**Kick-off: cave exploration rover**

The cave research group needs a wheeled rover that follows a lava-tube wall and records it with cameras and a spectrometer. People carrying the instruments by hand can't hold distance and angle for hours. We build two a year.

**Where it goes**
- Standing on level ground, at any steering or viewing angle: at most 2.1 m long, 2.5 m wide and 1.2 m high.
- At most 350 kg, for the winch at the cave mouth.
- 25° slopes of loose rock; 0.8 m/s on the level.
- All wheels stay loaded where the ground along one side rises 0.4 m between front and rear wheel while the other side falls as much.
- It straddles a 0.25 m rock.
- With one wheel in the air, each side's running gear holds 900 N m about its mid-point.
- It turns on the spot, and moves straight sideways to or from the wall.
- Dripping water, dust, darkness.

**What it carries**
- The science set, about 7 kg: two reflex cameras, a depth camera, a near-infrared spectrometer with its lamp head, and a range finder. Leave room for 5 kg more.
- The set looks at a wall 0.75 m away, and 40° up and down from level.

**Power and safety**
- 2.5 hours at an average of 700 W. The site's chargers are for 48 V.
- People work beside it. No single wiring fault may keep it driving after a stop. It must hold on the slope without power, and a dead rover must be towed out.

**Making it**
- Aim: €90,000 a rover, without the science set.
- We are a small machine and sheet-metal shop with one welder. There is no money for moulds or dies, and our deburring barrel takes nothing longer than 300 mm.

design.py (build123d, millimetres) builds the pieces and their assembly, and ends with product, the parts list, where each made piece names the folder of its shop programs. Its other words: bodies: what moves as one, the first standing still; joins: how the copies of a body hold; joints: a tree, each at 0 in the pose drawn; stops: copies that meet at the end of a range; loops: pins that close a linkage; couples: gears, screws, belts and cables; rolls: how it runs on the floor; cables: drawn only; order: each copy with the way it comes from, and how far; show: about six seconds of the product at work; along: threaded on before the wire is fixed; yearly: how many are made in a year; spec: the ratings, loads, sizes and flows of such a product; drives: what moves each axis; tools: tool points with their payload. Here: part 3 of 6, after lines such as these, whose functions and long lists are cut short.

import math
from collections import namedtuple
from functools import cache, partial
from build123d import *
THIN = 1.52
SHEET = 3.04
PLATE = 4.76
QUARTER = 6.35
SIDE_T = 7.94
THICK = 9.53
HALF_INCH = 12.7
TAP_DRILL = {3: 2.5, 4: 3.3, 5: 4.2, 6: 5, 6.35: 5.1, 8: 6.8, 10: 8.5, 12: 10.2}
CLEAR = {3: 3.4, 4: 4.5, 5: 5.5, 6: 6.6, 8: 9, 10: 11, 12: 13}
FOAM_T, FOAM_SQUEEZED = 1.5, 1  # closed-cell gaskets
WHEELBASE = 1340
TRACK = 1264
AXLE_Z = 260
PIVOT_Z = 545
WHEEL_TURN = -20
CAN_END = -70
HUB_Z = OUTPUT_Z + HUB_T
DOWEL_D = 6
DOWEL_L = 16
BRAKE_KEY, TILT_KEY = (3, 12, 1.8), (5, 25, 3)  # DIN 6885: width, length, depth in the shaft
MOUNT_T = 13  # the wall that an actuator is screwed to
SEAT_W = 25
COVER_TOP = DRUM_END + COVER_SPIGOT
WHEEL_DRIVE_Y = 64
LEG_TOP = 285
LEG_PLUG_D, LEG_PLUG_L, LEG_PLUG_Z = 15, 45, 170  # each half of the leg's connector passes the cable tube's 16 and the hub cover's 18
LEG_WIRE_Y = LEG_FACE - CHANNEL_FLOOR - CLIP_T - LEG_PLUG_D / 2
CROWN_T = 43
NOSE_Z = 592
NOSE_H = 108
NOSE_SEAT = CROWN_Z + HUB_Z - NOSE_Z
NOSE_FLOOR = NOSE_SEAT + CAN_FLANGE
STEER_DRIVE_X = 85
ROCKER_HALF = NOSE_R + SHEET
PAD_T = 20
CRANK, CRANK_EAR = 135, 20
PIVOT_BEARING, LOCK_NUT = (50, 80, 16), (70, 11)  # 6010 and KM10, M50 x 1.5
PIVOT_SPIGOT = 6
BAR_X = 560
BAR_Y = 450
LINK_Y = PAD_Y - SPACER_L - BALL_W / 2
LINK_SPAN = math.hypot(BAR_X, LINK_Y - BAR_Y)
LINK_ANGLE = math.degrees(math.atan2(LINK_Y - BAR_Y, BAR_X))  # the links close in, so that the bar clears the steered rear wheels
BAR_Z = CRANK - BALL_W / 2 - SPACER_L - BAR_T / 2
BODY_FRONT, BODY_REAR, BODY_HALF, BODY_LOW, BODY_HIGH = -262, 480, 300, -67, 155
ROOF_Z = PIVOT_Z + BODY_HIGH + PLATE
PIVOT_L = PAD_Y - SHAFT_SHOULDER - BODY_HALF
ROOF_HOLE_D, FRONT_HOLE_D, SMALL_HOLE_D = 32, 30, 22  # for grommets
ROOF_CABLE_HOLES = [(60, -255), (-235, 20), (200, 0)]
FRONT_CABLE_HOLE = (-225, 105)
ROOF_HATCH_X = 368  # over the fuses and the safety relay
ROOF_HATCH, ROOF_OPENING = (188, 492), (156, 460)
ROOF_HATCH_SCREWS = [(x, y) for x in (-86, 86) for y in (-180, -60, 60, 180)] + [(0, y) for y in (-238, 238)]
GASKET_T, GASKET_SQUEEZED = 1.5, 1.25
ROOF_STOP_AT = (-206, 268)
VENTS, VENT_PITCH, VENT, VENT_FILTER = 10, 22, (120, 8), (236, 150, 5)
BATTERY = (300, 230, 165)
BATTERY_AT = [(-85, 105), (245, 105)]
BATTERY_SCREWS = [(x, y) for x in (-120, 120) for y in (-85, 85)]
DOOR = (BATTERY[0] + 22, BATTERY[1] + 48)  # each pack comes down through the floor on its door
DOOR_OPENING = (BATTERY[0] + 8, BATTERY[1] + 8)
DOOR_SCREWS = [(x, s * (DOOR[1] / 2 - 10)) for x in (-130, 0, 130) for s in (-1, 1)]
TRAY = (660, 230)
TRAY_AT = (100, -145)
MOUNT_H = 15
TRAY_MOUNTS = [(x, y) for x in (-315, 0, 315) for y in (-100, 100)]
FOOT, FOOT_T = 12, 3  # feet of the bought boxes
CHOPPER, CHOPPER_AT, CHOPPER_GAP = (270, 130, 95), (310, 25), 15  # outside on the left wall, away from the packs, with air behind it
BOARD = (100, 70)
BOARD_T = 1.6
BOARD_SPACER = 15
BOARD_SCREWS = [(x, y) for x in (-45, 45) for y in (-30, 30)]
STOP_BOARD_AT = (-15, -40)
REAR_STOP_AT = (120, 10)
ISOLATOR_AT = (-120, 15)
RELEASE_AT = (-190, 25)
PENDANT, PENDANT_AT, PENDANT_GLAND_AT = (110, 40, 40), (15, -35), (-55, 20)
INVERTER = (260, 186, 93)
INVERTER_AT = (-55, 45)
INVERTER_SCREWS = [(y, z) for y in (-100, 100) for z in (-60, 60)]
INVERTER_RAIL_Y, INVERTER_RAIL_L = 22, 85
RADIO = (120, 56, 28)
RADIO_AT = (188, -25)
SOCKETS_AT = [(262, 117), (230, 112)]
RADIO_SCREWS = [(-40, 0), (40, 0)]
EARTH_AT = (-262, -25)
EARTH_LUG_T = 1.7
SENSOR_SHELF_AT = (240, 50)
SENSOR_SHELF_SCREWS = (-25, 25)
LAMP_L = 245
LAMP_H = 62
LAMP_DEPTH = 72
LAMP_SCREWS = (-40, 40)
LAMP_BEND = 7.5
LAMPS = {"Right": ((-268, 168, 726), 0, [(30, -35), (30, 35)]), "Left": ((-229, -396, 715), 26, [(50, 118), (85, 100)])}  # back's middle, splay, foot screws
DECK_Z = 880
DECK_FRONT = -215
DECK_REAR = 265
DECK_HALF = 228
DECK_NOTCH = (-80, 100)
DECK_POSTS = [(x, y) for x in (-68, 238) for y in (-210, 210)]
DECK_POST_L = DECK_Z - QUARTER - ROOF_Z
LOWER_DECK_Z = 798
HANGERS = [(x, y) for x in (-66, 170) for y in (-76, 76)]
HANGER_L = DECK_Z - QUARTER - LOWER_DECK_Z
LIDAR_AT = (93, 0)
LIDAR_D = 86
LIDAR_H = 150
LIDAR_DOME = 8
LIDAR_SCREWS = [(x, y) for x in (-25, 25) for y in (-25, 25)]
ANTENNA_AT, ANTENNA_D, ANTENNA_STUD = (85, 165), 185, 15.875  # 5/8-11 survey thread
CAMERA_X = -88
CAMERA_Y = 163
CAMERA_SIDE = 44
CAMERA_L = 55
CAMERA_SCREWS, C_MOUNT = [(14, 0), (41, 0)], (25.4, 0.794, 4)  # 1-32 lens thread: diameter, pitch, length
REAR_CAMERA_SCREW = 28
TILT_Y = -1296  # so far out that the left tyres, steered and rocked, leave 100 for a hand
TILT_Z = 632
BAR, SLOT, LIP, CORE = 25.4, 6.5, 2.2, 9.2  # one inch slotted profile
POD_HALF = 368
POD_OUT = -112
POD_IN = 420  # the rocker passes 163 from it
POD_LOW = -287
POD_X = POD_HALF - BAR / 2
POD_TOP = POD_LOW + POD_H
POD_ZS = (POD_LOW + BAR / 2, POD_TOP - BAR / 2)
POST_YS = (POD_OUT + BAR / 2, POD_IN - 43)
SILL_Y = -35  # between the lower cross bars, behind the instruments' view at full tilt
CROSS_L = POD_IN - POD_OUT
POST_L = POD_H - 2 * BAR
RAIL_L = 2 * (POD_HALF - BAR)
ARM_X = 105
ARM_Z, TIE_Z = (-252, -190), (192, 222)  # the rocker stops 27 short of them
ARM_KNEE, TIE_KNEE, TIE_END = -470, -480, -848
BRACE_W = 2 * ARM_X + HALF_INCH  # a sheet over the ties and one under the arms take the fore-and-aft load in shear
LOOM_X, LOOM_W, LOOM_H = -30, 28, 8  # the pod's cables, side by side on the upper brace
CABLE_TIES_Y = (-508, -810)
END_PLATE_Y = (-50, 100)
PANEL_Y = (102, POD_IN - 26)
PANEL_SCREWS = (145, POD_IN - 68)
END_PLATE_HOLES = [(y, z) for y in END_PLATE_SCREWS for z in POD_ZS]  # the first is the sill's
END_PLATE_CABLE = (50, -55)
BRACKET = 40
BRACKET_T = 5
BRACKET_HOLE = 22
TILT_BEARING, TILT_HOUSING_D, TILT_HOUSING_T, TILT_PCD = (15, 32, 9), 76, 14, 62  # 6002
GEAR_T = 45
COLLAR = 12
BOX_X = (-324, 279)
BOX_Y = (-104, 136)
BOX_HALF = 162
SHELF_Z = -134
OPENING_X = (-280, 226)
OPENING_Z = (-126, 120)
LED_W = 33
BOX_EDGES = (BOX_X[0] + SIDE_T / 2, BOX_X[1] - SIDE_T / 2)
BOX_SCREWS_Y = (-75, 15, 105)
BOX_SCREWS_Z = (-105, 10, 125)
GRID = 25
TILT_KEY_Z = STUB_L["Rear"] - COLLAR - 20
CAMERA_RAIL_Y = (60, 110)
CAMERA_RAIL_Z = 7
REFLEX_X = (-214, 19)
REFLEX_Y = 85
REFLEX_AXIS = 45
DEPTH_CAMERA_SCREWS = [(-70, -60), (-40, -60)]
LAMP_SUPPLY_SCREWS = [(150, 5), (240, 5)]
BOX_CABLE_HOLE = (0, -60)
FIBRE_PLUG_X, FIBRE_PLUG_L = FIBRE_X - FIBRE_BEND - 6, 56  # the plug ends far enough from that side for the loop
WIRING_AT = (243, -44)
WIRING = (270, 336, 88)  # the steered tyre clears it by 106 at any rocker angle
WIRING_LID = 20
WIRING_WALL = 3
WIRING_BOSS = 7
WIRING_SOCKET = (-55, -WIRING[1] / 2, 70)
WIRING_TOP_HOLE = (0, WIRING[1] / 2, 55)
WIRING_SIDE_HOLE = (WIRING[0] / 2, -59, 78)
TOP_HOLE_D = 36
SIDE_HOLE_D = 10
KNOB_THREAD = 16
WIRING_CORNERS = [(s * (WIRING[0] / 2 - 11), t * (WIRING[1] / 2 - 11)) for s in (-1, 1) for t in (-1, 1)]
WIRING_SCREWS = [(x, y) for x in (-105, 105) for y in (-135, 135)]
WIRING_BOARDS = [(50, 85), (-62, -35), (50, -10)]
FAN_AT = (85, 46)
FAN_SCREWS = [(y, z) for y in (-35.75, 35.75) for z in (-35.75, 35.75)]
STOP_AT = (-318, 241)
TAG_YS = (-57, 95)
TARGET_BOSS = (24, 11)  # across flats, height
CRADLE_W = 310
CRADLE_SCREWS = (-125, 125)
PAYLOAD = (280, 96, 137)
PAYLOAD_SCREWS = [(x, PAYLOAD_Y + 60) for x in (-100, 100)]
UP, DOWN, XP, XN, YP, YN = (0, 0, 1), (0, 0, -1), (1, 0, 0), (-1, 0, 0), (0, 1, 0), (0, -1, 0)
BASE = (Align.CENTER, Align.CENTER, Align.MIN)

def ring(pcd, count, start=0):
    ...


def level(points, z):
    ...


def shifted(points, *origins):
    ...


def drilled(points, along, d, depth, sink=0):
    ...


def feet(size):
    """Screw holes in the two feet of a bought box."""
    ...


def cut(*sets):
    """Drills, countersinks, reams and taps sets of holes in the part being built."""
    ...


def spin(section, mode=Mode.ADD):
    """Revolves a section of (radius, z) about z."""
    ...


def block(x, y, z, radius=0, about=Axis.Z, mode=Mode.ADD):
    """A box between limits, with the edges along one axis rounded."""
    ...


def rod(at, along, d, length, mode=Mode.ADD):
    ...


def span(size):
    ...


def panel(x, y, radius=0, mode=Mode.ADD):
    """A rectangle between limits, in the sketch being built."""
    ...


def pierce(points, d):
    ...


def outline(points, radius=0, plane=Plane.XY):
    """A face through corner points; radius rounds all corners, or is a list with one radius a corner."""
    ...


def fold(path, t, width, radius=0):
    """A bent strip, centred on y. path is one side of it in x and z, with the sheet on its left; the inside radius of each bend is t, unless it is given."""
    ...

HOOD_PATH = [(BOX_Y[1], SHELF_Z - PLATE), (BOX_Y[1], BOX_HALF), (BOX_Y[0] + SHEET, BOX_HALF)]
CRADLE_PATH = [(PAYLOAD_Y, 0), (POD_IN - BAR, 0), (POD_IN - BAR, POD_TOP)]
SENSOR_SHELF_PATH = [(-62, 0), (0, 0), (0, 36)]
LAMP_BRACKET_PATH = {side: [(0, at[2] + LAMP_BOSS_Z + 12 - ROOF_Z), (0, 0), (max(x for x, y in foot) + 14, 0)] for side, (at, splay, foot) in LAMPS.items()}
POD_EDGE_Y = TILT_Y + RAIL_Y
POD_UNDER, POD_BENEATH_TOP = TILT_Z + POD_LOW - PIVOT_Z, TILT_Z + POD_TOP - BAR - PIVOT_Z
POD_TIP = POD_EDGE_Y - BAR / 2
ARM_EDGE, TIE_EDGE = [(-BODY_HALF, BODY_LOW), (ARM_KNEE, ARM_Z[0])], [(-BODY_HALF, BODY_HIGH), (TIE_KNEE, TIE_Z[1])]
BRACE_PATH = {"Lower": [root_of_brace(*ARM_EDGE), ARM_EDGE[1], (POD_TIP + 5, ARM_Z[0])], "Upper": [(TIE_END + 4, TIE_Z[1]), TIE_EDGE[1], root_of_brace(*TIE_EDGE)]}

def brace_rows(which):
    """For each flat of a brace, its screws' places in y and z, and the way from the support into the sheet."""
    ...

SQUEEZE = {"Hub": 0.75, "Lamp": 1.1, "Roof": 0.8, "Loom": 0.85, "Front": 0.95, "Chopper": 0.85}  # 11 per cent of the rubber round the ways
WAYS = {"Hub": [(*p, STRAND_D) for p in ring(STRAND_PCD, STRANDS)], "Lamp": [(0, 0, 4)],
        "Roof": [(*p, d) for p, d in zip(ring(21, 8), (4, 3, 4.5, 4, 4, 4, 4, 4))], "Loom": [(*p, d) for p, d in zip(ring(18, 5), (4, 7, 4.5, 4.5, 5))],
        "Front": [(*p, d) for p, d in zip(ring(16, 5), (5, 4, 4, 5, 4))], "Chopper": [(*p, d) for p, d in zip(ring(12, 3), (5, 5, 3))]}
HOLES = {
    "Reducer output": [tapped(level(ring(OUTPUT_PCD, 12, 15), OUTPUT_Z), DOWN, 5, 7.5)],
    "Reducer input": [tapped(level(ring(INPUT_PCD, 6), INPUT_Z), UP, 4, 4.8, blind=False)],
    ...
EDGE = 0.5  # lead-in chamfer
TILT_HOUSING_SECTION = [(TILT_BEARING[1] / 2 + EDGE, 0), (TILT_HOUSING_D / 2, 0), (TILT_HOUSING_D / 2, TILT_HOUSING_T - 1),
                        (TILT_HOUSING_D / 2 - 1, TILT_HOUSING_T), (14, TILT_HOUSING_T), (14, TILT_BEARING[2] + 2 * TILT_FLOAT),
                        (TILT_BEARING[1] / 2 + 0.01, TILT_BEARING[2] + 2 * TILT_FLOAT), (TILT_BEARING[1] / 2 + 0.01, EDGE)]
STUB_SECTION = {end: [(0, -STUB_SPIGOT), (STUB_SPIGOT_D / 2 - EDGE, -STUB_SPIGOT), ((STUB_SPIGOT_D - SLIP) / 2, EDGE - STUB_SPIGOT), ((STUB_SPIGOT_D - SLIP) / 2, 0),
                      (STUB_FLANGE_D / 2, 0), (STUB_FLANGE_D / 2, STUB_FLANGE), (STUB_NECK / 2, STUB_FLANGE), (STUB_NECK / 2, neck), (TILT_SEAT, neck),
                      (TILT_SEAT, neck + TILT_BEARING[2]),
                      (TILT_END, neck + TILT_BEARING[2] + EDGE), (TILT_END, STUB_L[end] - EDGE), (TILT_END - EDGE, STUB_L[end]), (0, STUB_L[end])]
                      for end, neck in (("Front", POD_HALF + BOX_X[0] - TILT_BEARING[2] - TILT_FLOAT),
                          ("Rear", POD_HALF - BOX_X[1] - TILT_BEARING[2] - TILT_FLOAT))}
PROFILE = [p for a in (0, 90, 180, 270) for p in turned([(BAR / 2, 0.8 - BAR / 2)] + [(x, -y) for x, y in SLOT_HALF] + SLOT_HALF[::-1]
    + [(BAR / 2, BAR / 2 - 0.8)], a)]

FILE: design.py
def make_body_front():
    with BuildPart() as front:
        with BuildSketch():
            panel(span(2 * BODY_HALF), (BODY_LOW, BODY_HIGH))
            pierce(shifted(INVERTER_SCREWS, INVERTER_AT) + shifted(RADIO_SCREWS, RADIO_AT), CLEAR[6])
            pierce(SOCKETS_AT, 16.3)
            pierce([FRONT_CABLE_HOLE], FRONT_HOLE_D)
        extrude(amount=QUARTER)
        cut(*HOLES["Body front"])
    return front.part


def make_body_rear():
    with BuildPart() as rear:
        with BuildSketch():
            panel(span(2 * BODY_HALF), (BODY_LOW, BODY_HIGH))
            pierce([REAR_STOP_AT, ISOLATOR_AT], 22.3)
            pierce([RELEASE_AT, PENDANT_GLAND_AT], 16.3)
        extrude(amount=THICK)
        cut(*HOLES["Body rear"])
    return rear.part


def make_body_floor():
    with BuildPart() as floor:
        with BuildSketch():
            panel((BODY_FRONT, BODY_REAR), span(2 * BODY_HALF), 2)
            with Locations(TRAY_AT):
                with GridLocations(VENT_PITCH, 0, VENTS, 1):
                    SlotOverall(*VENT, rotation=90, mode=Mode.SUBTRACT)  # vents under the electronics
            with Locations(*BATTERY_AT):
                RectangleRounded(*DOOR_OPENING, 10, mode=Mode.SUBTRACT)
        extrude(amount=QUARTER)
        cut(*HOLES["Body floor"])
    return floor.part


def make_body_top():
    with BuildPart() as top:
        with BuildSketch():
            panel((BODY_FRONT, BODY_REAR), span(2 * BODY_HALF), 2)
            pierce(DECK_POSTS, CLEAR[6])
            pierce(ROOF_CABLE_HOLES, ROOF_HOLE_D)
            pierce([ROOF_STOP_AT], 22.3)
            with Locations((ROOF_HATCH_X, 0)):
                RectangleRounded(*ROOF_OPENING, 10, mode=Mode.SUBTRACT)
        extrude(amount=PLATE)
        cut(*HOLES["Body top"])
    return top.part


def make_roof_hatch():
    with BuildPart() as hatch:
        with BuildSketch():
            RectangleRounded(*ROOF_HATCH, 12)
            pierce(ROOF_HATCH_SCREWS, CLEAR[4])
        extrude(amount=SHEET)
    return hatch.part


def make_hatch_gasket():
    with BuildPart() as gasket:
        with BuildSketch():
            RectangleRounded(*ROOF_HATCH, 12)
            RectangleRounded(*ROOF_OPENING, 10, mode=Mode.SUBTRACT)
            pierce(ROOF_HATCH_SCREWS, CLEAR[4])
        extrude(amount=GASKET_T)
    return gasket.part


def make_battery_door():
    with BuildPart() as door:
        with BuildSketch():
            RectangleRounded(*DOOR, 8)
            pierce(DOOR_SCREWS + BATTERY_SCREWS, CLEAR[6])
        extrude(amount=PLATE)
    return door.part


def make_door_gasket():
    with BuildPart() as gasket:
        with BuildSketch():
            RectangleRounded(*DOOR, 8)
            RectangleRounded(*DOOR_OPENING, 10, mode=Mode.SUBTRACT)
            pierce(DOOR_SCREWS, CLEAR[6])
        extrude(amount=FOAM_T)
    return gasket.part


def make_vent_filter():
    with BuildPart() as mat:
        Box(*VENT_FILTER, align=BASE)
    return mat.part


def make_tow_eye():
    with BuildPart() as eye:
        spin([(0, -17), (5, -17), (5, 0), (12.5, 0), (12.5, 4), (8, 9), (0, 9)])
        with Locations((0, 0, 23)):
            Torus(17.5, 5, rotation=(90, 0, 0))
    return eye.part


def make_electronics_tray():
    with BuildPart() as tray:
        with BuildSketch():
            RectangleRounded(*TRAY, 6)
            pierce(TRAY_MOUNTS, CLEAR[6])
        extrude(amount=PLATE)
        cut(*HOLES["Electronics tray"])
    return tray.part


def make_grommet(d, t, cable=0):
    """For a hole of d in a wall from z = 0 to t. One that grips a cable is split, and its wall is squeezed by 12 per cent."""
    bore, waist, lip = (cable or d - 3) / 2, d / 2 + (0.07 * (d - cable) if cable else 0), d / 2 + 1.5
    with BuildPart() as grommet:
        spin([(bore, -1.5), (lip, -1.5), (lip, 0), (waist, 0), (waist, t), (lip, t), (lip, t + 1.5), (bore, t + 1.5)])
    return grommet.part


def make_sealing_grommet(d, t, place):
    """A split plug that is squeezed into a hole of d, with a way for each cable."""
    waist, lip = d / 2 + SQUEEZE[place], d / 2 + 1.5
    with BuildPart() as grommet:
        spin([(0, -1.5), (lip, -1.5), (lip, 0), (waist, 0), (waist, t), (lip, t), (lip, t + 1.5), (0, t + 1.5)])
        for x, y, cable in WAYS[place]:
            rod((x, y, -1.5), UP, cable, t + 3, Mode.SUBTRACT)
    return grommet.part


def make_tray_mount():
    with BuildPart() as mount:
        Cylinder(10, MOUNT_H, align=BASE)
        rod((0, 0, 0), DOWN, 6, 6)
        cut(*HOLES["Tray mount"])
    return mount.part


def make_unit(size, screw=4, fins=0, studs=0, stud_d=8):
    """A bought box on two feet, with cooling fins, or terminal studs or plugs; its other sockets are left off."""
    length, width, height = size
    with BuildPart() as unit:
        block(span(length + 2 * FOOT), span(width), (0, FOOT_T), 2)
        block(span(length), span(width), (FOOT_T, height - (10 if studs else 0)), 4)
        if fins:
            with Locations((0, 0, height)):
                with GridLocations(0, width / (fins + 1), 1, fins):
                    Box(length, width / (fins + 1) / 2, 12, mode=Mode.SUBTRACT)
        for k in range(studs):
            rod((length * ((k + 0.5) / studs - 0.5), 0, height - 10), UP, stud_d, 10)
        cut(drilled(level(feet(size), 0), UP, CLEAR[screw], FOOT_T))
    return unit.part


def make_brake_chopper():
    """A sealed resistor in a slotted guard, which stands off the wall on two feet; the air rises through it along y."""
    length, width, height = CHOPPER
    with BuildPart() as unit:
        block(span(length), span(width), (CHOPPER_GAP, height), 6, Axis.X)
        block(span(length - 8), span(width - 3), (CHOPPER_GAP + 1.5, height - 1.5), mode=Mode.SUBTRACT)
        with Locations((0, 0, (CHOPPER_GAP + height) / 2)):
            with GridLocations(12, 0, 21, 1):
                Box(6, width, height - CHOPPER_GAP - 24, mode=Mode.SUBTRACT)
        block(span(length), span(width - 40), (CHOPPER_GAP + 22, height - 22), 3, Axis.X)
        for s in (-1, 1):
            block(sorted((s * (length / 2 - 2), s * length / 2)), span(width - 12), (0, CHOPPER_GAP))
            block(sorted((s * length / 2, s * (length / 2 + FOOT))), span(width - 12), (0, FOOT_T))
        cut(drilled(level(feet(CHOPPER), 0), UP, CLEAR[5], FOOT_T))
    return unit.part


def make_battery():
    with BuildPart() as pack:
        block(span(BATTERY[0]), span(BATTERY[1]), (0, BATTERY[2] - 10), 8)
        for s in (-1, 1):
            rod((s * BATTERY[0] / 4, 0, BATTERY[2] - 10), UP, 18, 10)  # shrouded, keyed plugs
        block(span(110), span(90), (BATTERY[2] - 55, BATTERY[2]), 12, mode=Mode.SUBTRACT)
        block(span(110), span(24), (BATTERY[2] - 26, BATTERY[2] - 11), 6, Axis.X)  # handle
        cut(*HOLES["Battery"])
    return pack.part


def make_board():
    with BuildPart() as board:
        with BuildSketch():
            Rectangle(*BOARD)
            pierce(BOARD_SCREWS, 3.2)
        extrude(amount=BOARD_T)
    return board.part


make_stop_board = make_driver_board = make_board


def make_board_spacer():
    with BuildPart() as spacer:
        with BuildSketch():
            RegularPolygon(2.75, 6, major_radius=False)
        extrude(amount=BOARD_SPACER)
        rod((0, 0, 0), DOWN, 3, 6)
        cut(*HOLES["Board spacer"])
    return spacer.part


def make_panel_part(head, d, depth):
    """A bought panel switch or socket; its threaded body goes through the wall below z = 0. Its knob or cap is drawn in one with it."""
    with BuildPart() as part:
        spin([(0, -depth), (d / 2 - 1, -depth), (d / 2 - 1, -18), (d / 2, -17), (d / 2, 0)] + head)
    return part.part


MUSHROOM = [(15, 0), (15, 11), (10, 11), (10, 19), (20, 20), (20, 30), (16, 35), (0, 37)]
KNOB = [(22, 0), (22, 8), (12, 10), (12, 30), (0, 30)]
SOCKET = [(12, 0), (12, 20), (9, 22), (9, 34), (0, 34)]
GLAND = [(11, 0), (11, 5), (9.5, 5), (9.5, 18), (6, 22), (0, 22)]


def make_inverter_case():
    length, height, depth = INVERTER
    with BuildPart() as case:
        block(span(length), span(height), (0, depth - 6), 8, Axis.X)
        for y in (-72, 72):
            block(span(length), (y - 1.5, y + 1.5), (depth - 8, depth), mode=Mode.SUBTRACT)
        for y in (-25, 25):
            rod((length / 2, y, 45), XP, 18, 22)  # supply terminals
        block((length / 2, length / 2 + 6), (-62, -40), (58, 82), 3, Axis.X)  # outlet
        rod((length / 2, EARTH_AT[1] - INVERTER_AT[1], 20), XP, 5, 10)  # earth stud
        cut(*HOLES["Inverter case"])
    return case.part


def make_earth_lug():
    with BuildPart() as lug:
        Cylinder(4.25, EARTH_LUG_T, align=BASE)
        block((0, 10), span(4.8), (0, EARTH_LUG_T))
        rod((8.75, 0, 2.45), XP, 4.8, 7)
        Hole(2.65)
    return lug.part


def make_inverter_band():
    length, height, depth = INVERTER
    with BuildPart() as band:
        block(span(length), (-32, 32), (depth - 6, depth), 2.5, Axis.X)
    return band.part


def make_radio():
    with BuildPart() as radio:
        block(span(RADIO[0]), span(RADIO[1]), (0, RADIO[2]), 5)
        block((-45, 45), (-22, -4), (RADIO[2] - 1.5, RADIO[2]), 2, mode=Mode.SUBTRACT)
        cut(*HOLES["Radio"])
    return radio.part


def make_buzzer():
    with BuildPart() as buzzer:
        spin([(0, -6), (3, -6), (3, 0), (14, 0), (18, 5), (18, 26), (13, 32), (3, 32), (3, 28), (0, 28)])
    return buzzer.part


def make_sensor_shelf():
    with BuildPart() as shelf:
        fold(SENSOR_SHELF_PATH, SHEET, 84)
        cut(drilled([(0, y, 24) for y in SENSOR_SHELF_SCREWS], XN, CLEAR[5], SHEET), drilled([(-34, 0, 0)], UP, CLEAR[5], SHEET))
    return shelf.part


def make_ground_sensor():
    with BuildPart() as puck:
        spin([(0, 0), (12, 0), (12, -20), (28, -20), (30, -24), (30, -38), (24, -44), (0, -44)])
        cut(*HOLES["Ground sensor"])
    return puck.part


def make_light_bar_housing():
    """Shines towards -x from its back at x = 0."""
    half = LAMP_H / 2
    with BuildPart() as lamp:
        section = outline([(-LAMP_DEPTH + 8, 2 - half), (-22, 2 - half), (0, -12), (0, half - 8), (-22, half - 2), (-LAMP_DEPTH + 8, half - 2)],
                          [0, 12, 4, 3, 12, 0], Plane.XZ)
        extrude(section, amount=LAMP_L / 2 - 4, both=True)
        block((-LAMP_DEPTH, 10 - LAMP_DEPTH), span(LAMP_L), span(LAMP_H), 12, Axis.X)
        block((1 - LAMP_DEPTH, 7 - LAMP_DEPTH), span(LAMP_L - 16), span(LAMP_H - 10), 7, Axis.X, Mode.SUBTRACT)
        block((-LAMP_DEPTH, 1 - LAMP_DEPTH), span(LAMP_L - 20), span(LAMP_H - 14), 7, Axis.X, Mode.SUBTRACT)  # bezel
        rod((-24, -LAMP_L / 2 - 1, 0), YP, 12, LAMP_L + 2)  # end bolts
        cut(*HOLES["Light bar housing"])
    return lamp.part


def make_light_bar_reflector():
    with BuildPart() as face:
        block((1 - LAMP_DEPTH, 7 - LAMP_DEPTH), span(LAMP_L - 16), span(LAMP_H - 10), 7, Axis.X)
        with Locations(Plane.YZ.offset(1 - LAMP_DEPTH)):
            with GridLocations(21.5, 22, 10, 2):
                Cone(9.5, 3, 5, align=BASE, mode=Mode.SUBTRACT)
    return face.part


def lamp_bracket(side):
    at, splay, foot = LAMPS[side]
    path, half = LAMP_BRACKET_PATH[side], LAMP_SCREWS[1] + 14
    reach = max(y for x, y in foot) + 14
    plan = [(-1, -half), (40, -half), (path[-1][0], 60), (path[-1][0], reach), (36, reach), (22, half), (-1, half)] if reach > half else [(-1, -half),
        (50, -half), (50, half), (-1, half)]
    with BuildPart() as bracket:
        fold(path, PLATE, 300, LAMP_BEND)
        extrude(outline(plan), amount=100, both=True, mode=Mode.INTERSECT)
        cut(*HOLES[f"{side} lamp bracket"], drilled(level(foot, 0), UP, CLEAR[5], PLATE))
    return bracket.part


def make_left_lamp_bracket():
    return lamp_bracket("Left")


def make_right_lamp_bracket():
    return lamp_bracket("Right")


# ---------------------------------------------------------------- sensor deck
def slotted_bar(length, holes):
    with BuildPart() as bar:
        with BuildSketch():
            add(outline(PROFILE))
            pierce([(0, 0)], TAP_DRILL[6])
        extrude(amount=length)
        cut(*holes)
    return bar.part


def make_deck_post():
    return slotted_bar(DECK_POST_L, HOLES["Deck post"])


def make_inverter_rail():
    return slotted_bar(INVERTER_RAIL_L, HOLES["Inverter rail"])


def make_deck_hanger():
    with BuildPart() as hanger:
        Box(HALF_INCH, HALF_INCH, HANGER_L, align=BASE)
        cut(*HOLES["Deck hanger"])
    return hanger.part


def make_deck():
    notch_x, notch_y = DECK_NOTCH
    lattice = [[(-72, 50), (72, 50), (0, 18)], [(-72, -50), (72, -50), (0, -18)], [(-100, 42), (-100, -42), (-24, 0)], [(100, 42), (100, -42), (24, 0)]]
    with BuildPart() as deck:
        with BuildSketch():
            panel((DECK_FRONT, DECK_REAR), span(2 * DECK_HALF), 3)
            panel((DECK_FRONT - 10, notch_x), span(2 * notch_y), 3, Mode.SUBTRACT)
            for s in (-1, 1):
                panel((DECK_FRONT + 12, notch_x - 12), sorted((s * (notch_y + 12), s * (DECK_HALF - 12))), 4, Mode.SUBTRACT)
                for window in lattice:
                    add(outline(shifted(window, (ANTENNA_AT[0], s * ANTENNA_AT[1])), 3), mode=Mode.SUBTRACT)
            for x in ((-50, 28), (188, 250)):
                panel(x, span(110), 4, Mode.SUBTRACT)
            pierce(DECK_POSTS + HANGERS + shifted(LIDAR_SCREWS, LIDAR_AT), CLEAR[6])
            pierce([ANTENNA_AT], 16.5)
        extrude(amount=QUARTER)
        cut(*HOLES["Deck"])
    return deck.part


def make_lower_deck():
    wing = CAMERA_Y + CAMERA_SIDE / 2
    half = [(CAMERA_X - 2, wing), (CAMERA_X + CAMERA_L, wing), (CAMERA_X + CAMERA_L, 88), (182, 88)]
    with BuildPart() as deck:
        with BuildSketch():
            add(outline(half + [(x, -y) for x, y in half[::-1]], 3))
            pierce(HANGERS, CLEAR[5])
            pierce(shifted(CAMERA_SCREWS, (CAMERA_X, -CAMERA_Y), (CAMERA_X, CAMERA_Y)), 4)
        extrude(amount=PLATE)
        cut(*HOLES["Lower deck"])
    return deck.part


def make_lidar_base():
    with BuildPart() as base:
        spin([(0, 0), (LIDAR_D / 2, 0), (LIDAR_D / 2, 64), (LIDAR_D / 2 - 3, 64), (LIDAR_D / 2 - 3, 66), (0, 66)])
        with PolarLocations(LIDAR_D / 2 + 2, 8):
            Box(18, 14, 7, align=BASE)  # lugs
        cut(*HOLES["Lidar base"])
    return base.part


def make_lidar_head():
    with BuildPart() as head:
        with BuildSketch(Plane.XZ):
            with BuildLine():
                Polyline((0, LIDAR_H), (0, 66), (LIDAR_D / 2, 66), (LIDAR_D / 2, LIDAR_H - LIDAR_DOME))
                TangentArc((0, LIDAR_H), (LIDAR_D / 2, LIDAR_H - LIDAR_DOME), tangent=(1, 0))
            make_face()
            fillet(vertices().group_by(Axis.X)[-1].sort_by(Axis.Y)[-1], 3)
        revolve(axis=Axis.Z)
        block((LIDAR_D / 2 - 8, LIDAR_D), span(LIDAR_D), (74, LIDAR_H - 14), mode=Mode.SUBTRACT)  # window
    return head.part


def make_antenna():
    r = ANTENNA_D / 2
    with BuildPart() as antenna:
        with BuildSketch(Plane.XZ):
            with BuildLine():
                Polyline((0, 22), (ANTENNA_STUD / 2, 22), (ANTENNA_STUD / 2, 0), (14, 0), (14, 14), (42, 16), (50, 32), (r - 8, 42), (r - 4, 48), (r, 48),
                         (r, 56), (r - 4, 57))
                Spline((r - 4, 57), (65, 70), (0, 79), tangents=((-1, 1.2), (-1, 0)))
                Line((0, 79), (0, 22))
            make_face()
        revolve(axis=Axis.Z)
    return antenna.part


def make_camera_body():
    with BuildPart() as camera:
        block((0, CAMERA_L), span(CAMERA_SIDE), (0, CAMERA_SIDE), 4, Axis.X)
        rod((0, 0, CAMERA_SIDE / 2), XP, C_MOUNT[0], C_MOUNT[2] + 2, Mode.SUBTRACT)
        cut(*HOLES["Camera body"])
    return camera.part


def make_camera_lens():
    with BuildPart() as lens:
        spin([(0, -C_MOUNT[2]), (C_MOUNT[0] / 2, -C_MOUNT[2]), (C_MOUNT[0] / 2, 0), (16, 0), (16, 8), (29, 8), (29, 18), (26, 19), (26, 24), (28, 25), (28, 52),
              (26, 53), (26, 58), (28, 59), (28, 104), (40, 114), (40, 127), (31, 127), (30, 121), (22, 118), (14, 122), (0, 124)])
    return lens.part


def make_rear_camera():
    with BuildPart() as camera:
        block((0, SHEET), span(24), (-10, 40))
        block((SHEET, 34), (-12, 0), span(12))
        block((34, 80), (-38, 0), (-20, 16), 4, Axis.X)
        rod((80, -19, -2), XP, 18, 9)
        cut(drilled([(0, 0, REAR_CAMERA_SCREW)], XP, CLEAR[5], SHEET))
    return camera.part


def make_air_probe():
    with BuildPart() as probe:
        block((-12, 12), (-34, 7), (-3, 0), 3)
        rod((0, -20, -3), DOWN, 11, 22)
        rod((0, -20, -3), DOWN, 5, 76)
        cut(drilled([(0, 0, 0)], DOWN, CLEAR[4], 3))
    return probe.part


def make_air_sensor():
    with BuildPart() as sensor:
        block((-30, 8), (-32, -8), (-122, -79), 6, Axis.Y)
    return sensor.part


# ---------------------------------------------------------------- pod
def pod_support(corners, holes):
    with BuildPart() as plate:
        extrude(outline(corners, 4), amount=HALF_INCH)
        cut(*holes)
    return plate.part


def make_pod_arm():
    rail = POD_EDGE_Y + BAR / 2 + 4
    return pod_support([(-BODY_HALF, 10), (-340, 10), (-500, ARM_Z[1]), (rail, ARM_Z[1]), (rail, POD_UNDER), (POD_TIP, POD_UNDER), (POD_TIP, ARM_Z[0]),
                        *ARM_EDGE[::-1]], HOLES["Pod arm"])


def make_pod_tie():
    tip = POD_TIP + 1
    return pod_support([(-BODY_HALF, 95), *TIE_EDGE, (TIE_END, TIE_Z[1]), (TIE_END - 22, POD_BENEATH_TOP), (tip, POD_BENEATH_TOP), (tip, TIE_Z[0]), (-500, TIE_Z[0])],
                       HOLES["Pod tie"])


def brace_holes(which):
    return [drilled([(y, x, z) for y, z in row for x in (-ARM_X, ARM_X)], (u, 0, v), CLEAR[6], SHEET) for row, (u, v) in brace_rows(which)]


def make_lower_brace():
    """Lies with its x along the body's y."""
    with BuildPart() as brace:
        fold(BRACE_PATH["Lower"], SHEET, BRACE_W + 4)
        cut(*brace_holes("Lower"))
    return brace.part


def make_upper_brace():
    """Lies with its x along the body's y."""
    with BuildPart() as brace:
        fold(BRACE_PATH["Upper"], SHEET, BRACE_W + 4)
        cut(*brace_holes("Upper"), *HOLES["Upper brace"],
            drilled([(y, s * (LOOM_W / 2 + 0.7) - LOOM_X, TIE_Z[1]) for y in CABLE_TIES_Y for s in (-1, 1)], UP, 6, SHEET))
    return brace.part


def make_cable_tie():
    """Closed through two holes of the upper brace, round the cables that lie on it."""
    top = SHEET + LOOM_H
    with BuildPart() as tie:
        block(span(LOOM_W + 2.6), span(4.8), (-1.3, top + 1.3), 1.3, Axis.Y)
        block(span(LOOM_W), span(4.8), (0, top), mode=Mode.SUBTRACT)
        block((LOOM_W / 2 + 1.3, LOOM_W / 2 + 5.6), span(7.9), (SHEET + 0.5, top))  # head
    return tie.part


def make_pod_cross_bar():
    return slotted_bar(CROSS_L, HOLES["Pod cross bar"])


def make_pod_post():
    return slotted_bar(POST_L, HOLES["Pod post"])


def make_pod_rail():
    return slotted_bar(RAIL_L, HOLES["Pod rail"])


def make_pod_sill():
    return slotted_bar(RAIL_L, HOLES["Pod sill"])


def make_slot_nut():
    """z is 0 at the profile's face, and the slot runs along x."""
    with BuildPart() as nut:
        block(span(16), span(10.2), (-LIP - 3.5, -LIP))
        block(span(16), span(SLOT - 0.3), (-LIP, -0.7))
        Hole(2.5)
    return nut.part


def make_corner_bracket():
    """Its legs lie along x and z."""
    with BuildPart() as bracket:
        extrude(outline([(0, 0), (BRACKET, 0), (BRACKET, BRACKET_T), (BRACKET_T, BRACKET), (0, BRACKET)], plane=Plane.XZ), amount=12, both=True)
        block((BRACKET_T, BRACKET), span(18), (BRACKET_T, BRACKET), mode=Mode.SUBTRACT)
        cut(drilled([(BRACKET_HOLE, 0, 0)], UP, CLEAR[5], BRACKET_T), drilled([(0, 0, BRACKET_HOLE)], XP, CLEAR[5], BRACKET_T))
    return bracket.part


def make_end_plate():
    with BuildPart() as plate:
        with BuildSketch():
            panel(END_PLATE_Y, (POD_LOW, POD_TOP), 8)
            pierce(END_PLATE_HOLES[:1], CLEAR[6])
            pierce(END_PLATE_HOLES[1:] + ring(TILT_PCD, 3, 30), CLEAR[5])
            pierce([(0, 0), END_PLATE_CABLE], SMALL_HOLE_D)
        extrude(amount=QUARTER)
        cut(*HOLES["End plate"])
    return plate.part


def make_pod_panel():
    with BuildPart() as plate:
        with BuildSketch():
            panel(PANEL_Y, (POD_LOW, POD_TOP), 3)
            pierce([(y, z) for y in PANEL_SCREWS for z in POD_ZS] + shifted(WIRING_SCREWS, WIRING_AT), CLEAR[5])
        extrude(amount=SHEET)
    return plate.part


def make_stop_plate():
    with BuildPart() as plate:
        with BuildSketch():
            panel((-BAR / 2, 62), span(64), 4)
            pierce([(0, -20), (0, 20)], CLEAR[5])
            pierce([(STOP_AT[0] + POD_X, 0)], 22.3)
        extrude(amount=SHEET)
    return plate.part


def make_target_plate():
    with BuildPart() as plate:
        with BuildSketch():
            add(outline([(-BAR / 2 - 2, -32), (26, -32), (26, 8), (BAR / 2, 32), (-BAR / 2 - 2, 32)], 3))
            pierce([(0, -20), (0, 20)], CLEAR[5])
        extrude(amount=SHEET)
        cut(*HOLES["Target plate"])
    return plate.part


def make_target_boss():
    flats, height = TARGET_BOSS
    with BuildPart() as boss:
        with BuildSketch():
            RegularPolygon(flats / 2, 6, major_radius=False, rotation=30)
        extrude(amount=height)
        chamfer(boss.edges().group_by(Axis.Z)[-1], 1)
        cut(*HOLES["Target boss"])
    return boss.part


def make_computer_cradle():
    with BuildPart() as cradle:
        fold(CRADLE_PATH, SHEET, CRADLE_W)
        cut(drilled([(POD_IN - BAR, y, POD_ZS[1]) for y in CRADLE_SCREWS], XN, CLEAR[5], SHEET),
            drilled([(y, x, 0) for x, y in PAYLOAD_SCREWS], UP, CLEAR[5], SHEET))
    return cradle.part


def make_payload_computer():
    with BuildPart() as computer:
        block(span(PAYLOAD[0]), (CRADLE_PATH[0][0], CRADLE_PATH[0][0] + PAYLOAD[1]), (0, PAYLOAD[2]), 5, Axis.Y)
        block((80, 125), (CRADLE_PATH[0][0], CRADLE_PATH[0][0] + 4), (85, 120), mode=Mode.SUBTRACT)  # sockets
        cut(*HOLES["Payload computer"])
    return computer.part


def make_strap():
    front, top = CRADLE_PATH[0][0], SHEET + PAYLOAD[2]
    inside = Wire.make_polygon([(0, y, z) for y, z in ((front, 0), (POD_IN - BAR, 0), (POD_IN, POD_TOP - BAR), (POD_IN, POD_TOP),
        (POD_IN - BAR - SHEET, POD_TOP), (front, top))])
    with BuildPart() as strap:
        extrude(Face(inside.offset_2d(1.5), [inside]), amount=19, both=True)
    return strap.part


def make_tilt_housing():
    with BuildPart() as housing:
        spin(TILT_HOUSING_SECTION)
        cut(*HOLES["Tilt housing"])
    return housing.part


def make_front_tilt_shaft():
    with BuildPart() as shaft:
        spin(STUB_SECTION["Front"])
        cut(*HOLES["Tilt shaft"])
    return shaft.part


def make_rear_tilt_shaft():
    with BuildPart() as shaft:
        spin(STUB_SECTION["Rear"])
        cut(*HOLES["Tilt shaft"])
        with Locations(key_seat(TILT_KEY, TILT_BEARING[0], TILT_KEY_Z)):
            add(make_key(TILT_KEY), mode=Mode.SUBTRACT)
    return shaft.part


def make_tilt_motor():
    with BuildPart() as case:
        block(span(78), (-39, 56), (0, GEAR_T), 10)
        rod((39, 32, GEAR_T / 2), XP, 44, 100)
        rod((139, 32, GEAR_T / 2), XP, 36, 18)  # encoder
        Hole(13.1)
        cut(drilled(level(ring(TILT_PCD, 3, 30), 0), UP, CLEAR[5], GEAR_T))
    return case.part


def make_tilt_motor_sleeve():
    with BuildPart() as sleeve:
        rod((0, 0, 0.5), UP, 26, GEAR_T + COLLAR - 0.5)
        Hole(TILT_BEARING[0] / 2)
        rod((0, 0, GEAR_T + COLLAR / 2), XN, 5, 13, Mode.SUBTRACT)
        block((0, TILT_BEARING[0] / 2 + 2.3), span(TILT_KEY[0]), (0, GEAR_T + COLLAR), mode=Mode.SUBTRACT)
    return sleeve.part

def make_box_side():
    (front, back), top = (BOX_Y[0] + SHEET, BOX_Y[1] - THIN), BOX_HALF - THIN
    with BuildPart() as side:
        with BuildSketch():
            add(outline([(front, SHELF_Z), (back, SHELF_Z), (back, top), (front, top)], [0, 0, 3, 0]))
            pierce([BOX_CABLE_HOLE], SMALL_HOLE_D)
        extrude(amount=SIDE_T)
        cut(*HOLES["Box side"])
    return side.part


def make_box_shelf():
    with BuildPart() as shelf:
        with BuildSketch():
            panel(BOX_X, (BOX_Y[0] + SHEET, BOX_Y[1] - THIN))
            pierce([(GRID * i, GRID * j) for i in range(-11, 11) for j in range(-3, 3)], CLEAR[5])
        extrude(amount=PLATE)
        cut(*HOLES["Box shelf"])
    return shelf.part


def make_box_hood():
    """Lies with its x along the pod's y."""
    middle = sum(BOX_X) / 2
    with BuildPart() as hood:
        fold(HOOD_PATH, THIN, BOX_X[1] - BOX_X[0])
        cut(drilled([(y, middle - x, BOX_HALF) for x in BOX_EDGES for y in BOX_SCREWS_Y], DOWN, CLEAR[3], THIN),
            drilled([(BOX_Y[1], middle - x, z) for x in BOX_EDGES for z in BOX_SCREWS_Z], XN, CLEAR[3], THIN),
            drilled([(y, middle - x, BOX_HALF) for x, y in DEPTH_CAMERA_SCREWS + LAMP_SUPPLY_SCREWS], DOWN, CLEAR[4], THIN))
    return hood.part


def make_box_face():
    with BuildPart() as face:
        with BuildSketch():
            panel((BOX_X[0] - 2, BOX_X[1] + 2), span(2 * BOX_HALF), 2)
            panel(OPENING_X, OPENING_Z, 2, Mode.SUBTRACT)
            pierce([(x, z) for x in BOX_EDGES for z in BOX_SCREWS_Z], CLEAR[3])
        extrude(amount=SHEET)
    return face.part


def make_camera_rail():
    with BuildPart() as rail:
        block((BOX_X[0] + SIDE_T, BOX_X[1] - SIDE_T), CAMERA_RAIL_Y, (0, THICK))
        cut(*HOLES["Camera rail"])
    return rail.part


def make_led_strip(length):
    with BuildPart() as strip:
        Box(length, LED_W, 1, align=BASE)
        with Locations((0, 0, 1)):
            with GridLocations(0, LED_W / 3, 1, 3):
                Box(length, LED_W / 3 - 1.5, 1.2, align=BASE)  # rows of potted diodes
    return strip.part


def make_reflex_camera():
    """Looks towards -y from its tripod socket."""
    with BuildPart() as camera:
        block(span(140), (-35, 35), (0, 92), 12)
        block((-70, -42), (-56, -20), (0, 86), 10)  # grip
        block(span(52), (-40, 25), (80, 112), 10, Axis.Y)  # prism
        lens = [(0, 0), (33, 0), (33, 14), (38, 18), (38, 48), (36.5, 49), (36.5, 56), (39, 57), (39, 92), (37, 93), (37, 100), (42, 106), (42, 119), (37, 119),
                (36, 113), (30, 111), (28, 107), (16, 111), (0, 113)]
        revolve(outline([(r, -35 - y) for r, y in lens], plane=Plane.XY.offset(REFLEX_AXIS)), Axis((0, 0, REFLEX_AXIS), YN))
        cut(*HOLES["Reflex camera"])
    return camera.part


def make_spectrometer_head():
    """Bracket with the finned LED driver and the fibre block."""
    with BuildPart() as head:
        block((-178, 68), (-29, 38), (0, 12))
        block((-178, 68), (-29, -19), (12, 116), 6, Axis.Y)
        block((-170, -150), (-29, -19), (60, 108), 6, Axis.Y, Mode.SUBTRACT)
        block((-142, -88), (-52, -29), (8, 100), 2)
        for x in range(-137, -90, 9):
            block((x, x + 4), (-52, -44), (8, 100), mode=Mode.SUBTRACT)
        block((-8, 48), (-52, -29), (78, 112), 4, Axis.Y)
        block((12, 36), (-44, -19), (112, 132), 2)
        cut(*HOLES["Spectrometer head"])
    return head.part


def make_spectrometer_lamp():
    with BuildPart() as lamp:
        spin([(0, 0), (27, 0), (27, 40), (23, 40), (23, 18), (0, 10)])
    return lamp.part


def make_spectrometer_leds():
    with BuildPart() as leds:
        block((-68, -42), (-54, -29), (50, 108), 2)
        for k in range(6):
            rod((-55, -54, 56.5 + 9 * k), YP, 6, 3, Mode.SUBTRACT)  # six bands
    return leds.part


def make_spectrometer_lens():
    with BuildPart() as lens:
        spin([(0, 0), (14, 0), (14, 12), (16, 13), (16, 42), (13, 42), (12, 37), (0, 39)])
    return lens.part


def make_spectrometer_base():
    with BuildPart() as base:
        block((74, 246), (-29, 70), (0, 44), 3)
        block((FIBRE_PLUG_X - FIBRE_PLUG_L, FIBRE_PLUG_X), (-72, -29), (14, 36), 4)  # plug
        cut(*HOLES["Spectrometer base"])
    return base.part


def make_spectrometer_case():
    with BuildPart() as case:
        block((74, 246), (-29, 70), (44, 90), 3)
        block((84, 176), (-29, -26), (50, 68), mode=Mode.SUBTRACT)
    return case.part


def make_depth_camera():
    with BuildPart() as camera:
        block((-78, -32), (-68, -52), (-46, 0), 3)
        block((-100, -10), (-82, -52), (-70, -44), 12, Axis.Y)
        for x in (-84, -55, -26):
            rod((x, -82, -57), YP, 12, 2, Mode.SUBTRACT)
        cut(*HOLES["Depth camera"])
    return camera.part


def make_lamp_supply():
    with BuildPart() as supply:
        block((130, 260), (-29, 40), (-92, 0), 3)
        block((130, 262), (-48, 40), (-96, -92))
        rod((225, -29, -74), YN, 22, 14)
        cut(*HOLES["Lamp supply"])
    return supply.part


def make_range_finder():
    with BuildPart() as finder:
        block((0, 84), (-92, -80), (76, 104), 2, Axis.Y)
        for x in (50, 72):
            rod((x, -92, 90), YN, 19, 8)
            rod((x, -100, 90), YP, 13, 3, Mode.SUBTRACT)
        cut(*HOLES["Range finder"])
    return finder.part


def wiring_shell(depth, floor):
    """The wiring box's walls, corner tubes and floor or roof."""
    block(span(WIRING[0]), span(WIRING[1]), (0, depth), 10)
    block(span(WIRING[0] - 2 * WIRING_WALL), span(WIRING[1] - 2 * WIRING_WALL), (WIRING_WALL, depth) if floor else (0, depth - WIRING_WALL), 7,
          mode=Mode.SUBTRACT)
    for at in level(WIRING_CORNERS, 0):
        rod(at, UP, 28, depth)


def make_wiring_box():
    with BuildPart() as box:
        wiring_shell(WIRING[2], True)
        for at in level(WIRING_SCREWS, 0):
            rod(at, UP, 12, WIRING_BOSS)
        cut(*HOLES["Wiring box"], drilled(level(WIRING_SCREWS, 0), UP, CLEAR[5], WIRING_BOSS), drilled([WIRING_TOP_HOLE], YN, TOP_HOLE_D, WIRING_WALL),
            drilled([WIRING_SOCKET], YP, 16.3, WIRING_WALL),
            drilled([WIRING_SIDE_HOLE], XN, SIDE_HOLE_D, WIRING_WALL),
            drilled([(-WIRING[0] / 2, *p) for p in shifted(ring(36, 10) + ring(60, 16), FAN_AT)], XP, 9, WIRING_WALL),
            drilled([(-WIRING[0] / 2, y, z) for y, z in shifted(FAN_SCREWS, FAN_AT)], XP, CLEAR[4], WIRING_WALL))
    return box.part


def make_wiring_lid():
    with BuildPart() as lid:
        wiring_shell(WIRING_LID, False)
        cut(drilled(level(WIRING_CORNERS, 0), UP, CLEAR[8], WIRING_LID))
    return lid.part


def make_lid_knob():
    with BuildPart() as knob:
        spin([(0, -WIRING_LID - KNOB_THREAD), (4, -WIRING_LID - KNOB_THREAD), (4, 0), (11, 0), (11, 3), (9, 4), (0, 4)])
        with Locations((0, 0, 4)):
            with PolarLocations(0, 2, angular_range=180):
                Box(9, 1.6, 4, mode=Mode.SUBTRACT)
    return knob.part


def make_fan():  # its rotor is drawn in one with the frame
    with BuildPart() as fan:
        block(span(80), span(80), (0, 15), 6)
        Hole(37)
        Cylinder(15, 15, align=BASE)
        with Locations((0, 0, 7.5)):
            with PolarLocations(25.5, 7):
                Box(25, 12, 1.5, rotation=(35, 0, 0))
        cut(*HOLES["Fan"])
    return fan.part


def make_board_plate():
    with BuildPart() as plate:
        with BuildSketch():
            RectangleRounded(232, 290, 8)
            pierce(WIRING_SCREWS, CLEAR[5])
        extrude(amount=SHEET)
        cut(*HOLES["Board plate"])
    return plate.part


# ---------------------------------------------------------------- standard fasteners
@cache
def make_key(key):
    width, length, depth = key
    with BuildPart() as part:
        with BuildSketch():
            SlotOverall(length, width)
        extrude(amount=width)
    return part.part


def key_seat(key, shaft_d, z):
    """Where a key lies on the +x side of a shaft along z."""
    return Plane((shaft_d / 2 - key[2], 0, z), x_dir=UP, z_dir=XP).location


CAP_HEAD = {3: (5.5, 2.5), 4: (7, 3), 5: (8.5, 4), 6: (10, 5), 6.35: (9.5, 4.8), 8: (13, 6), 10: (16, 8), 12: (18, 10)}  # diameter, key
BUTTON_HEAD = {3: (5.7, 2), 4: (7.6, 2.5), 5: (9.5, 3), 6: (10.5, 4), 8: (14, 5)}


@cache
def make_screw(kind, d, length):
    """A socket screw: "cap" (ISO 4762), "button" (ISO 7380) or "flat" (ISO 10642)."""
    r, tip = d / 2, 0.12 * d
    across, key = (CAP_HEAD if kind == "cap" else BUTTON_HEAD)[d]
    head = {"cap": [(r, 0), (across / 2, 0), (across / 2, 0.9 * d), (across / 2 - 0.08 * d, d), (0, d)],
            "button": [(r, 0), (across / 2, 0), (across / 2, 0.08 * d), (0.42 * across, 0.32 * d), (0.26 * across, 0.55 * d), (0, 0.55 * d)],
            "flat": [(r, -0.62 * d), (1.12 * d, 0), (0, 0)]}[kind]
    with BuildPart() as screw:
        spin([(0, -length), (r - tip, -length), (r, tip - length)] + head)
        with BuildSketch(Plane.XY.offset(head[-1][1])):
            RegularPolygon(key / 2, 6, major_radius=False)
        extrude(amount=-0.45 * d, mode=Mode.SUBTRACT)
    return screw.part


def make_dowel(d=DOWEL_D, length=DOWEL_L):
    with BuildPart() as dowel:
        Cylinder(d / 2, length, align=BASE)
        chamfer(dowel.edges().filter_by(GeomType.CIRCLE), EDGE)
    return dowel.part


def make_set_screw(d, length):
    with BuildPart() as screw:
        spin([(0, 0), (d / 2, 0), (d / 2, 0.15 * d - length), (0.35 * d, -length), (0, -length)])
        with BuildSketch():
            RegularPolygon(d / 4, 6, major_radius=False)
        extrude(amount=-d / 2, mode=Mode.SUBTRACT)
    return screw.part


def make_nut(d, flats, height):
    with BuildPart() as nut:
        with BuildSketch():
            RegularPolygon(flats / 2, 6, major_radius=False)
            pierce([(0, 0)], d)
        extrude(amount=height)
    return nut.part


def make_nylon_nut(d, flats, height, whole):
    hexagon = make_nut(d, flats, height)
    with BuildPart() as nut:
        add(hexagon)
        spin([(d / 2, height), (0.47 * flats, height), (0.47 * flats, whole - 0.07 * flats), (0.4 * flats, whole), (d / 2, whole)])  # collar with the insert
    return nut.part


def make_washer(bore, outside, t):
    with BuildPart() as washer:
        Cylinder(outside / 2, t, align=BASE)
        Hole(bore / 2)
    return washer.part


def make_antenna_bolt():
    with BuildPart() as bolt:
        with BuildSketch():
            RegularPolygon(11.9, 6, major_radius=False)
        extrude(amount=10)
        rod((0, 0, 0), DOWN, ANTENNA_STUD, 22)
    return bolt.part


# ---------------------------------------------------------------- where everything sits
def frame(origin, z_dir, x_dir=None):
    return Plane(origin, x_dir=x_dir, z_dir=z_dir).location


def across(x):
    """For a plate drawn in y and z, from x rearward."""
    return frame((x, 0, 0), XP, YP)


def lengthwise(y):
    """For a plate drawn in x and z, from y leftward."""
    return frame((0, y, 0), YN, XP)


def on(frames, *places):
    return [f * (p if isinstance(p, Location) else Pos(*p)) for f in frames for p in places]


def heads(frames, points, along):
    """Screws that bear at points, with their shanks along a way."""
    return on(frames, *[frame(p, tuple(-a for a in along)) for p in points])


def into(frames, holes, grip):
    """Screws that reach a set of tapped holes through a grip."""
    return heads(frames, [tuple(c - grip * a for c, a in zip(p, holes.along)) for p in holes.points], holes.along)


CORNERS = {"front left": (-1, -1), "rear left": (1, -1), "front right": (-1, 1), "rear right": (1, 1)}
SIDES, ENDS = {"left": -1, "right": 1}, (-1, 1)
FLIP, WORLD, BODY, POD = Rot(180, 0, 0), Pos(0, 0, 0), Pos(0, 0, PIVOT_Z), Pos(0, TILT_Y, TILT_Z)
LEGS = [Pos(x * WHEELBASE / 2, y * TRACK / 2, AXLE_Z) * Rot(0, 0, 90 - 90 * y) for x, y in CORNERS.values()]
NOSES = [Pos(x * WHEELBASE / 2, y * TRACK / 2, NOSE_Z) * Rot(0, 0, 90 + 90 * x) for x, y in CORNERS.values()]
WHEEL_SEATS, STEER_SEATS = on(LEGS, Pos(0, SEAT_W, 0) * Rot(-90, 0, 0)), on(NOSES, Pos(0, 0, NOSE_SEAT) * FLIP)
WHEELS = on(WHEEL_SEATS, Rot(0, 0, WHEEL_TURN))
SEATS, KINGPINS = WHEEL_SEATS + STEER_SEATS, on(LEGS, Pos(0, 0, LEG_TOP + CROWN_T + HUB_Z) * FLIP)
BRAKES, STARS, CROWNS = on(WHEEL_SEATS, Pos(0, 0, CAN_END) * FLIP), on(WHEELS, (0, 0, HUB_Z)), on(LEGS, (0, 0, LEG_TOP + CROWN_T))
LIDS, LEG_PLUGS = on(NOSES, (0, 0, NOSE_H + FOAM_SQUEEZED)), on(LEGS, (0, LEG_WIRE_Y, LEG_PLUG_Z))
DRIVES = on(WHEEL_SEATS, Pos(0, WHEEL_DRIVE_Y, COVER_TOP) * Rot(0, 0, 90)) + on(NOSES, (STEER_DRIVE_X, 0, NOSE_FLOOR + MOUNT_T))
ROCKERS = [Pos(0, s * TRACK / 2, PIVOT_Z) * Rot(0, 0, 90 + 90 * s) for s in SIDES.values()]
PADS = on(ROCKERS, frame((0, ROCKER_HALF, 0), YP, XN))
PIVOTS = [frame((0, s * BODY_HALF, PIVOT_Z), (0, s, 0), XP) for s in SIDES.values()]
PIVOT_BEARINGS = on(PIVOTS, (0, 0, -PIVOT_SPIGOT), (0, 0, PIVOT_L - PIVOT_BEARING[2]))
YOKES = [frame((0, s * (BODY_HALF + PIVOT_L), PIVOT_Z), (0, s, 0), (-s, 0, 0)) for s in SIDES.values()]
LUGS = SHAFTS = on(PADS, (0, 0, PAD_T))
LINKS = [Pos(0, s * LINK_Y, PIVOT_Z + CRANK) * Rot(0, 0, -s * LINK_ANGLE) for s in SIDES.values()]
ROD_ENDS = on(LINKS, frame((0, 0, 0), XN, UP), frame((LINK_SPAN, 0, 0), XP, YP))
BALLS = [ball for s in SIDES.values() for ball in (Pos(0, s * LINK_Y, PIVOT_Z + CRANK), Pos(BAR_X, s * BAR_Y, PIVOT_Z + CRANK) * Rot(90, 0, 0))]
DIFFERENTIAL = Pos(BAR_X, 0, PIVOT_Z + BAR_Z)
BODY_SIDES = on([BODY], lengthwise(HALF_INCH - BODY_HALF), lengthwise(BODY_HALF))
FRONT, REAR = BODY * frame((BODY_FRONT, 0, 0), XN, YN), BODY * across(BODY_REAR)
FLOOR, ROOF = BODY * Pos(0, 0, BODY_LOW), Pos(0, 0, ROOF_Z)
TRAY_TOP = FLOOR * Pos(*TRAY_AT, MOUNT_H + PLATE)
EARTH = FRONT * Pos(-EARTH_AT[0], EARTH_AT[1]) * Rot(0, 0, 180)
SENSOR_SHELF = BODY * Pos(BODY_FRONT, *SENSOR_SHELF_AT)
LIGHTS = [Pos(*at) * Rot(0, 0, splay) for at, splay, foot in LAMPS.values()]
DECK, LOWER_DECK = Pos(0, 0, DECK_Z), Pos(0, 0, LOWER_DECK_Z)
CAMERAS = on([LOWER_DECK], *[(CAMERA_X, s * CAMERA_Y, 0) for s in SIDES.values()])
SUPPORTS = on([BODY], *[across(s * ARM_X - HALF_INCH / 2) for s in ENDS])
SHELF, HOOD_UNDER = POD * Pos(0, 0, SHELF_Z), POD * Pos(0, 0, BOX_HALF - THIN)
BOX_SIDES = on([POD], across(BOX_X[0]), across(BOX_X[1] - SIDE_T))
STUBS = on([POD], frame((BOX_X[0], 0, 0), XN, YP), frame((BOX_X[1], 0, 0), XP, YP))
TILT_HOUSINGS = on([POD], frame((-POD_HALF, 0, 0), XP, YP), frame((POD_HALF, 0, 0), XN, YN))
TILT_MOTOR, BOX_FACE = POD * across(POD_HALF + QUARTER), POD * lengthwise(BOX_Y[0])
REFLEXES = on([POD], *[(x, REFLEX_Y, CAMERA_RAIL_Z) for x in REFLEX_X])
WIRING_BOX = POD * frame((-POD_HALF - SHEET, *WIRING_AT), XN, YN)
BOARD_PLATE, FAN = WIRING_BOX * Pos(0, 0, WIRING_BOSS + SHEET), WIRING_BOX * frame((WIRING_WALL - WIRING[0] / 2, *FAN_AT), XP, YP)
BOARDS = on([TRAY_TOP], STOP_BOARD_AT) + on([BOARD_PLATE], *WIRING_BOARDS)
TOP_PLATES = on([POD], (-POD_X, STOP_AT[1], POD_TOP), (-POD_X, TAG_YS[0], POD_TOP), Pos(POD_X, TAG_YS[1], POD_TOP) * Rot(0, 0, 180))
POST_BRACKETS = [POD * frame((s * POD_X, POD_OUT + BAR, z), way, YP) for s in ENDS for z, way in ((POD_LOW + BAR, UP), (POD_TOP - BAR, DOWN))]
SILL_BRACKETS = [POD * frame((s * RAIL_L / 2, SILL_Y - BAR / 2, POD_ZS[0]), YN, (-s, 0, 0)) for s in ENDS]
RAIL_BRACKETS = [POD * frame((s * RAIL_L / 2, POD_IN - BAR, POD_ZS[1]), YN, (-s, 0, 0)) for s in ENDS]
INNER_BRACKETS = [POD * frame((s * POD_X, POST_YS[1] - BAR / 2, POD_TOP - BAR), DOWN, YN) for s in ENDS]
BRACKETS = POST_BRACKETS + SILL_BRACKETS + RAIL_BRACKETS + INNER_BRACKETS
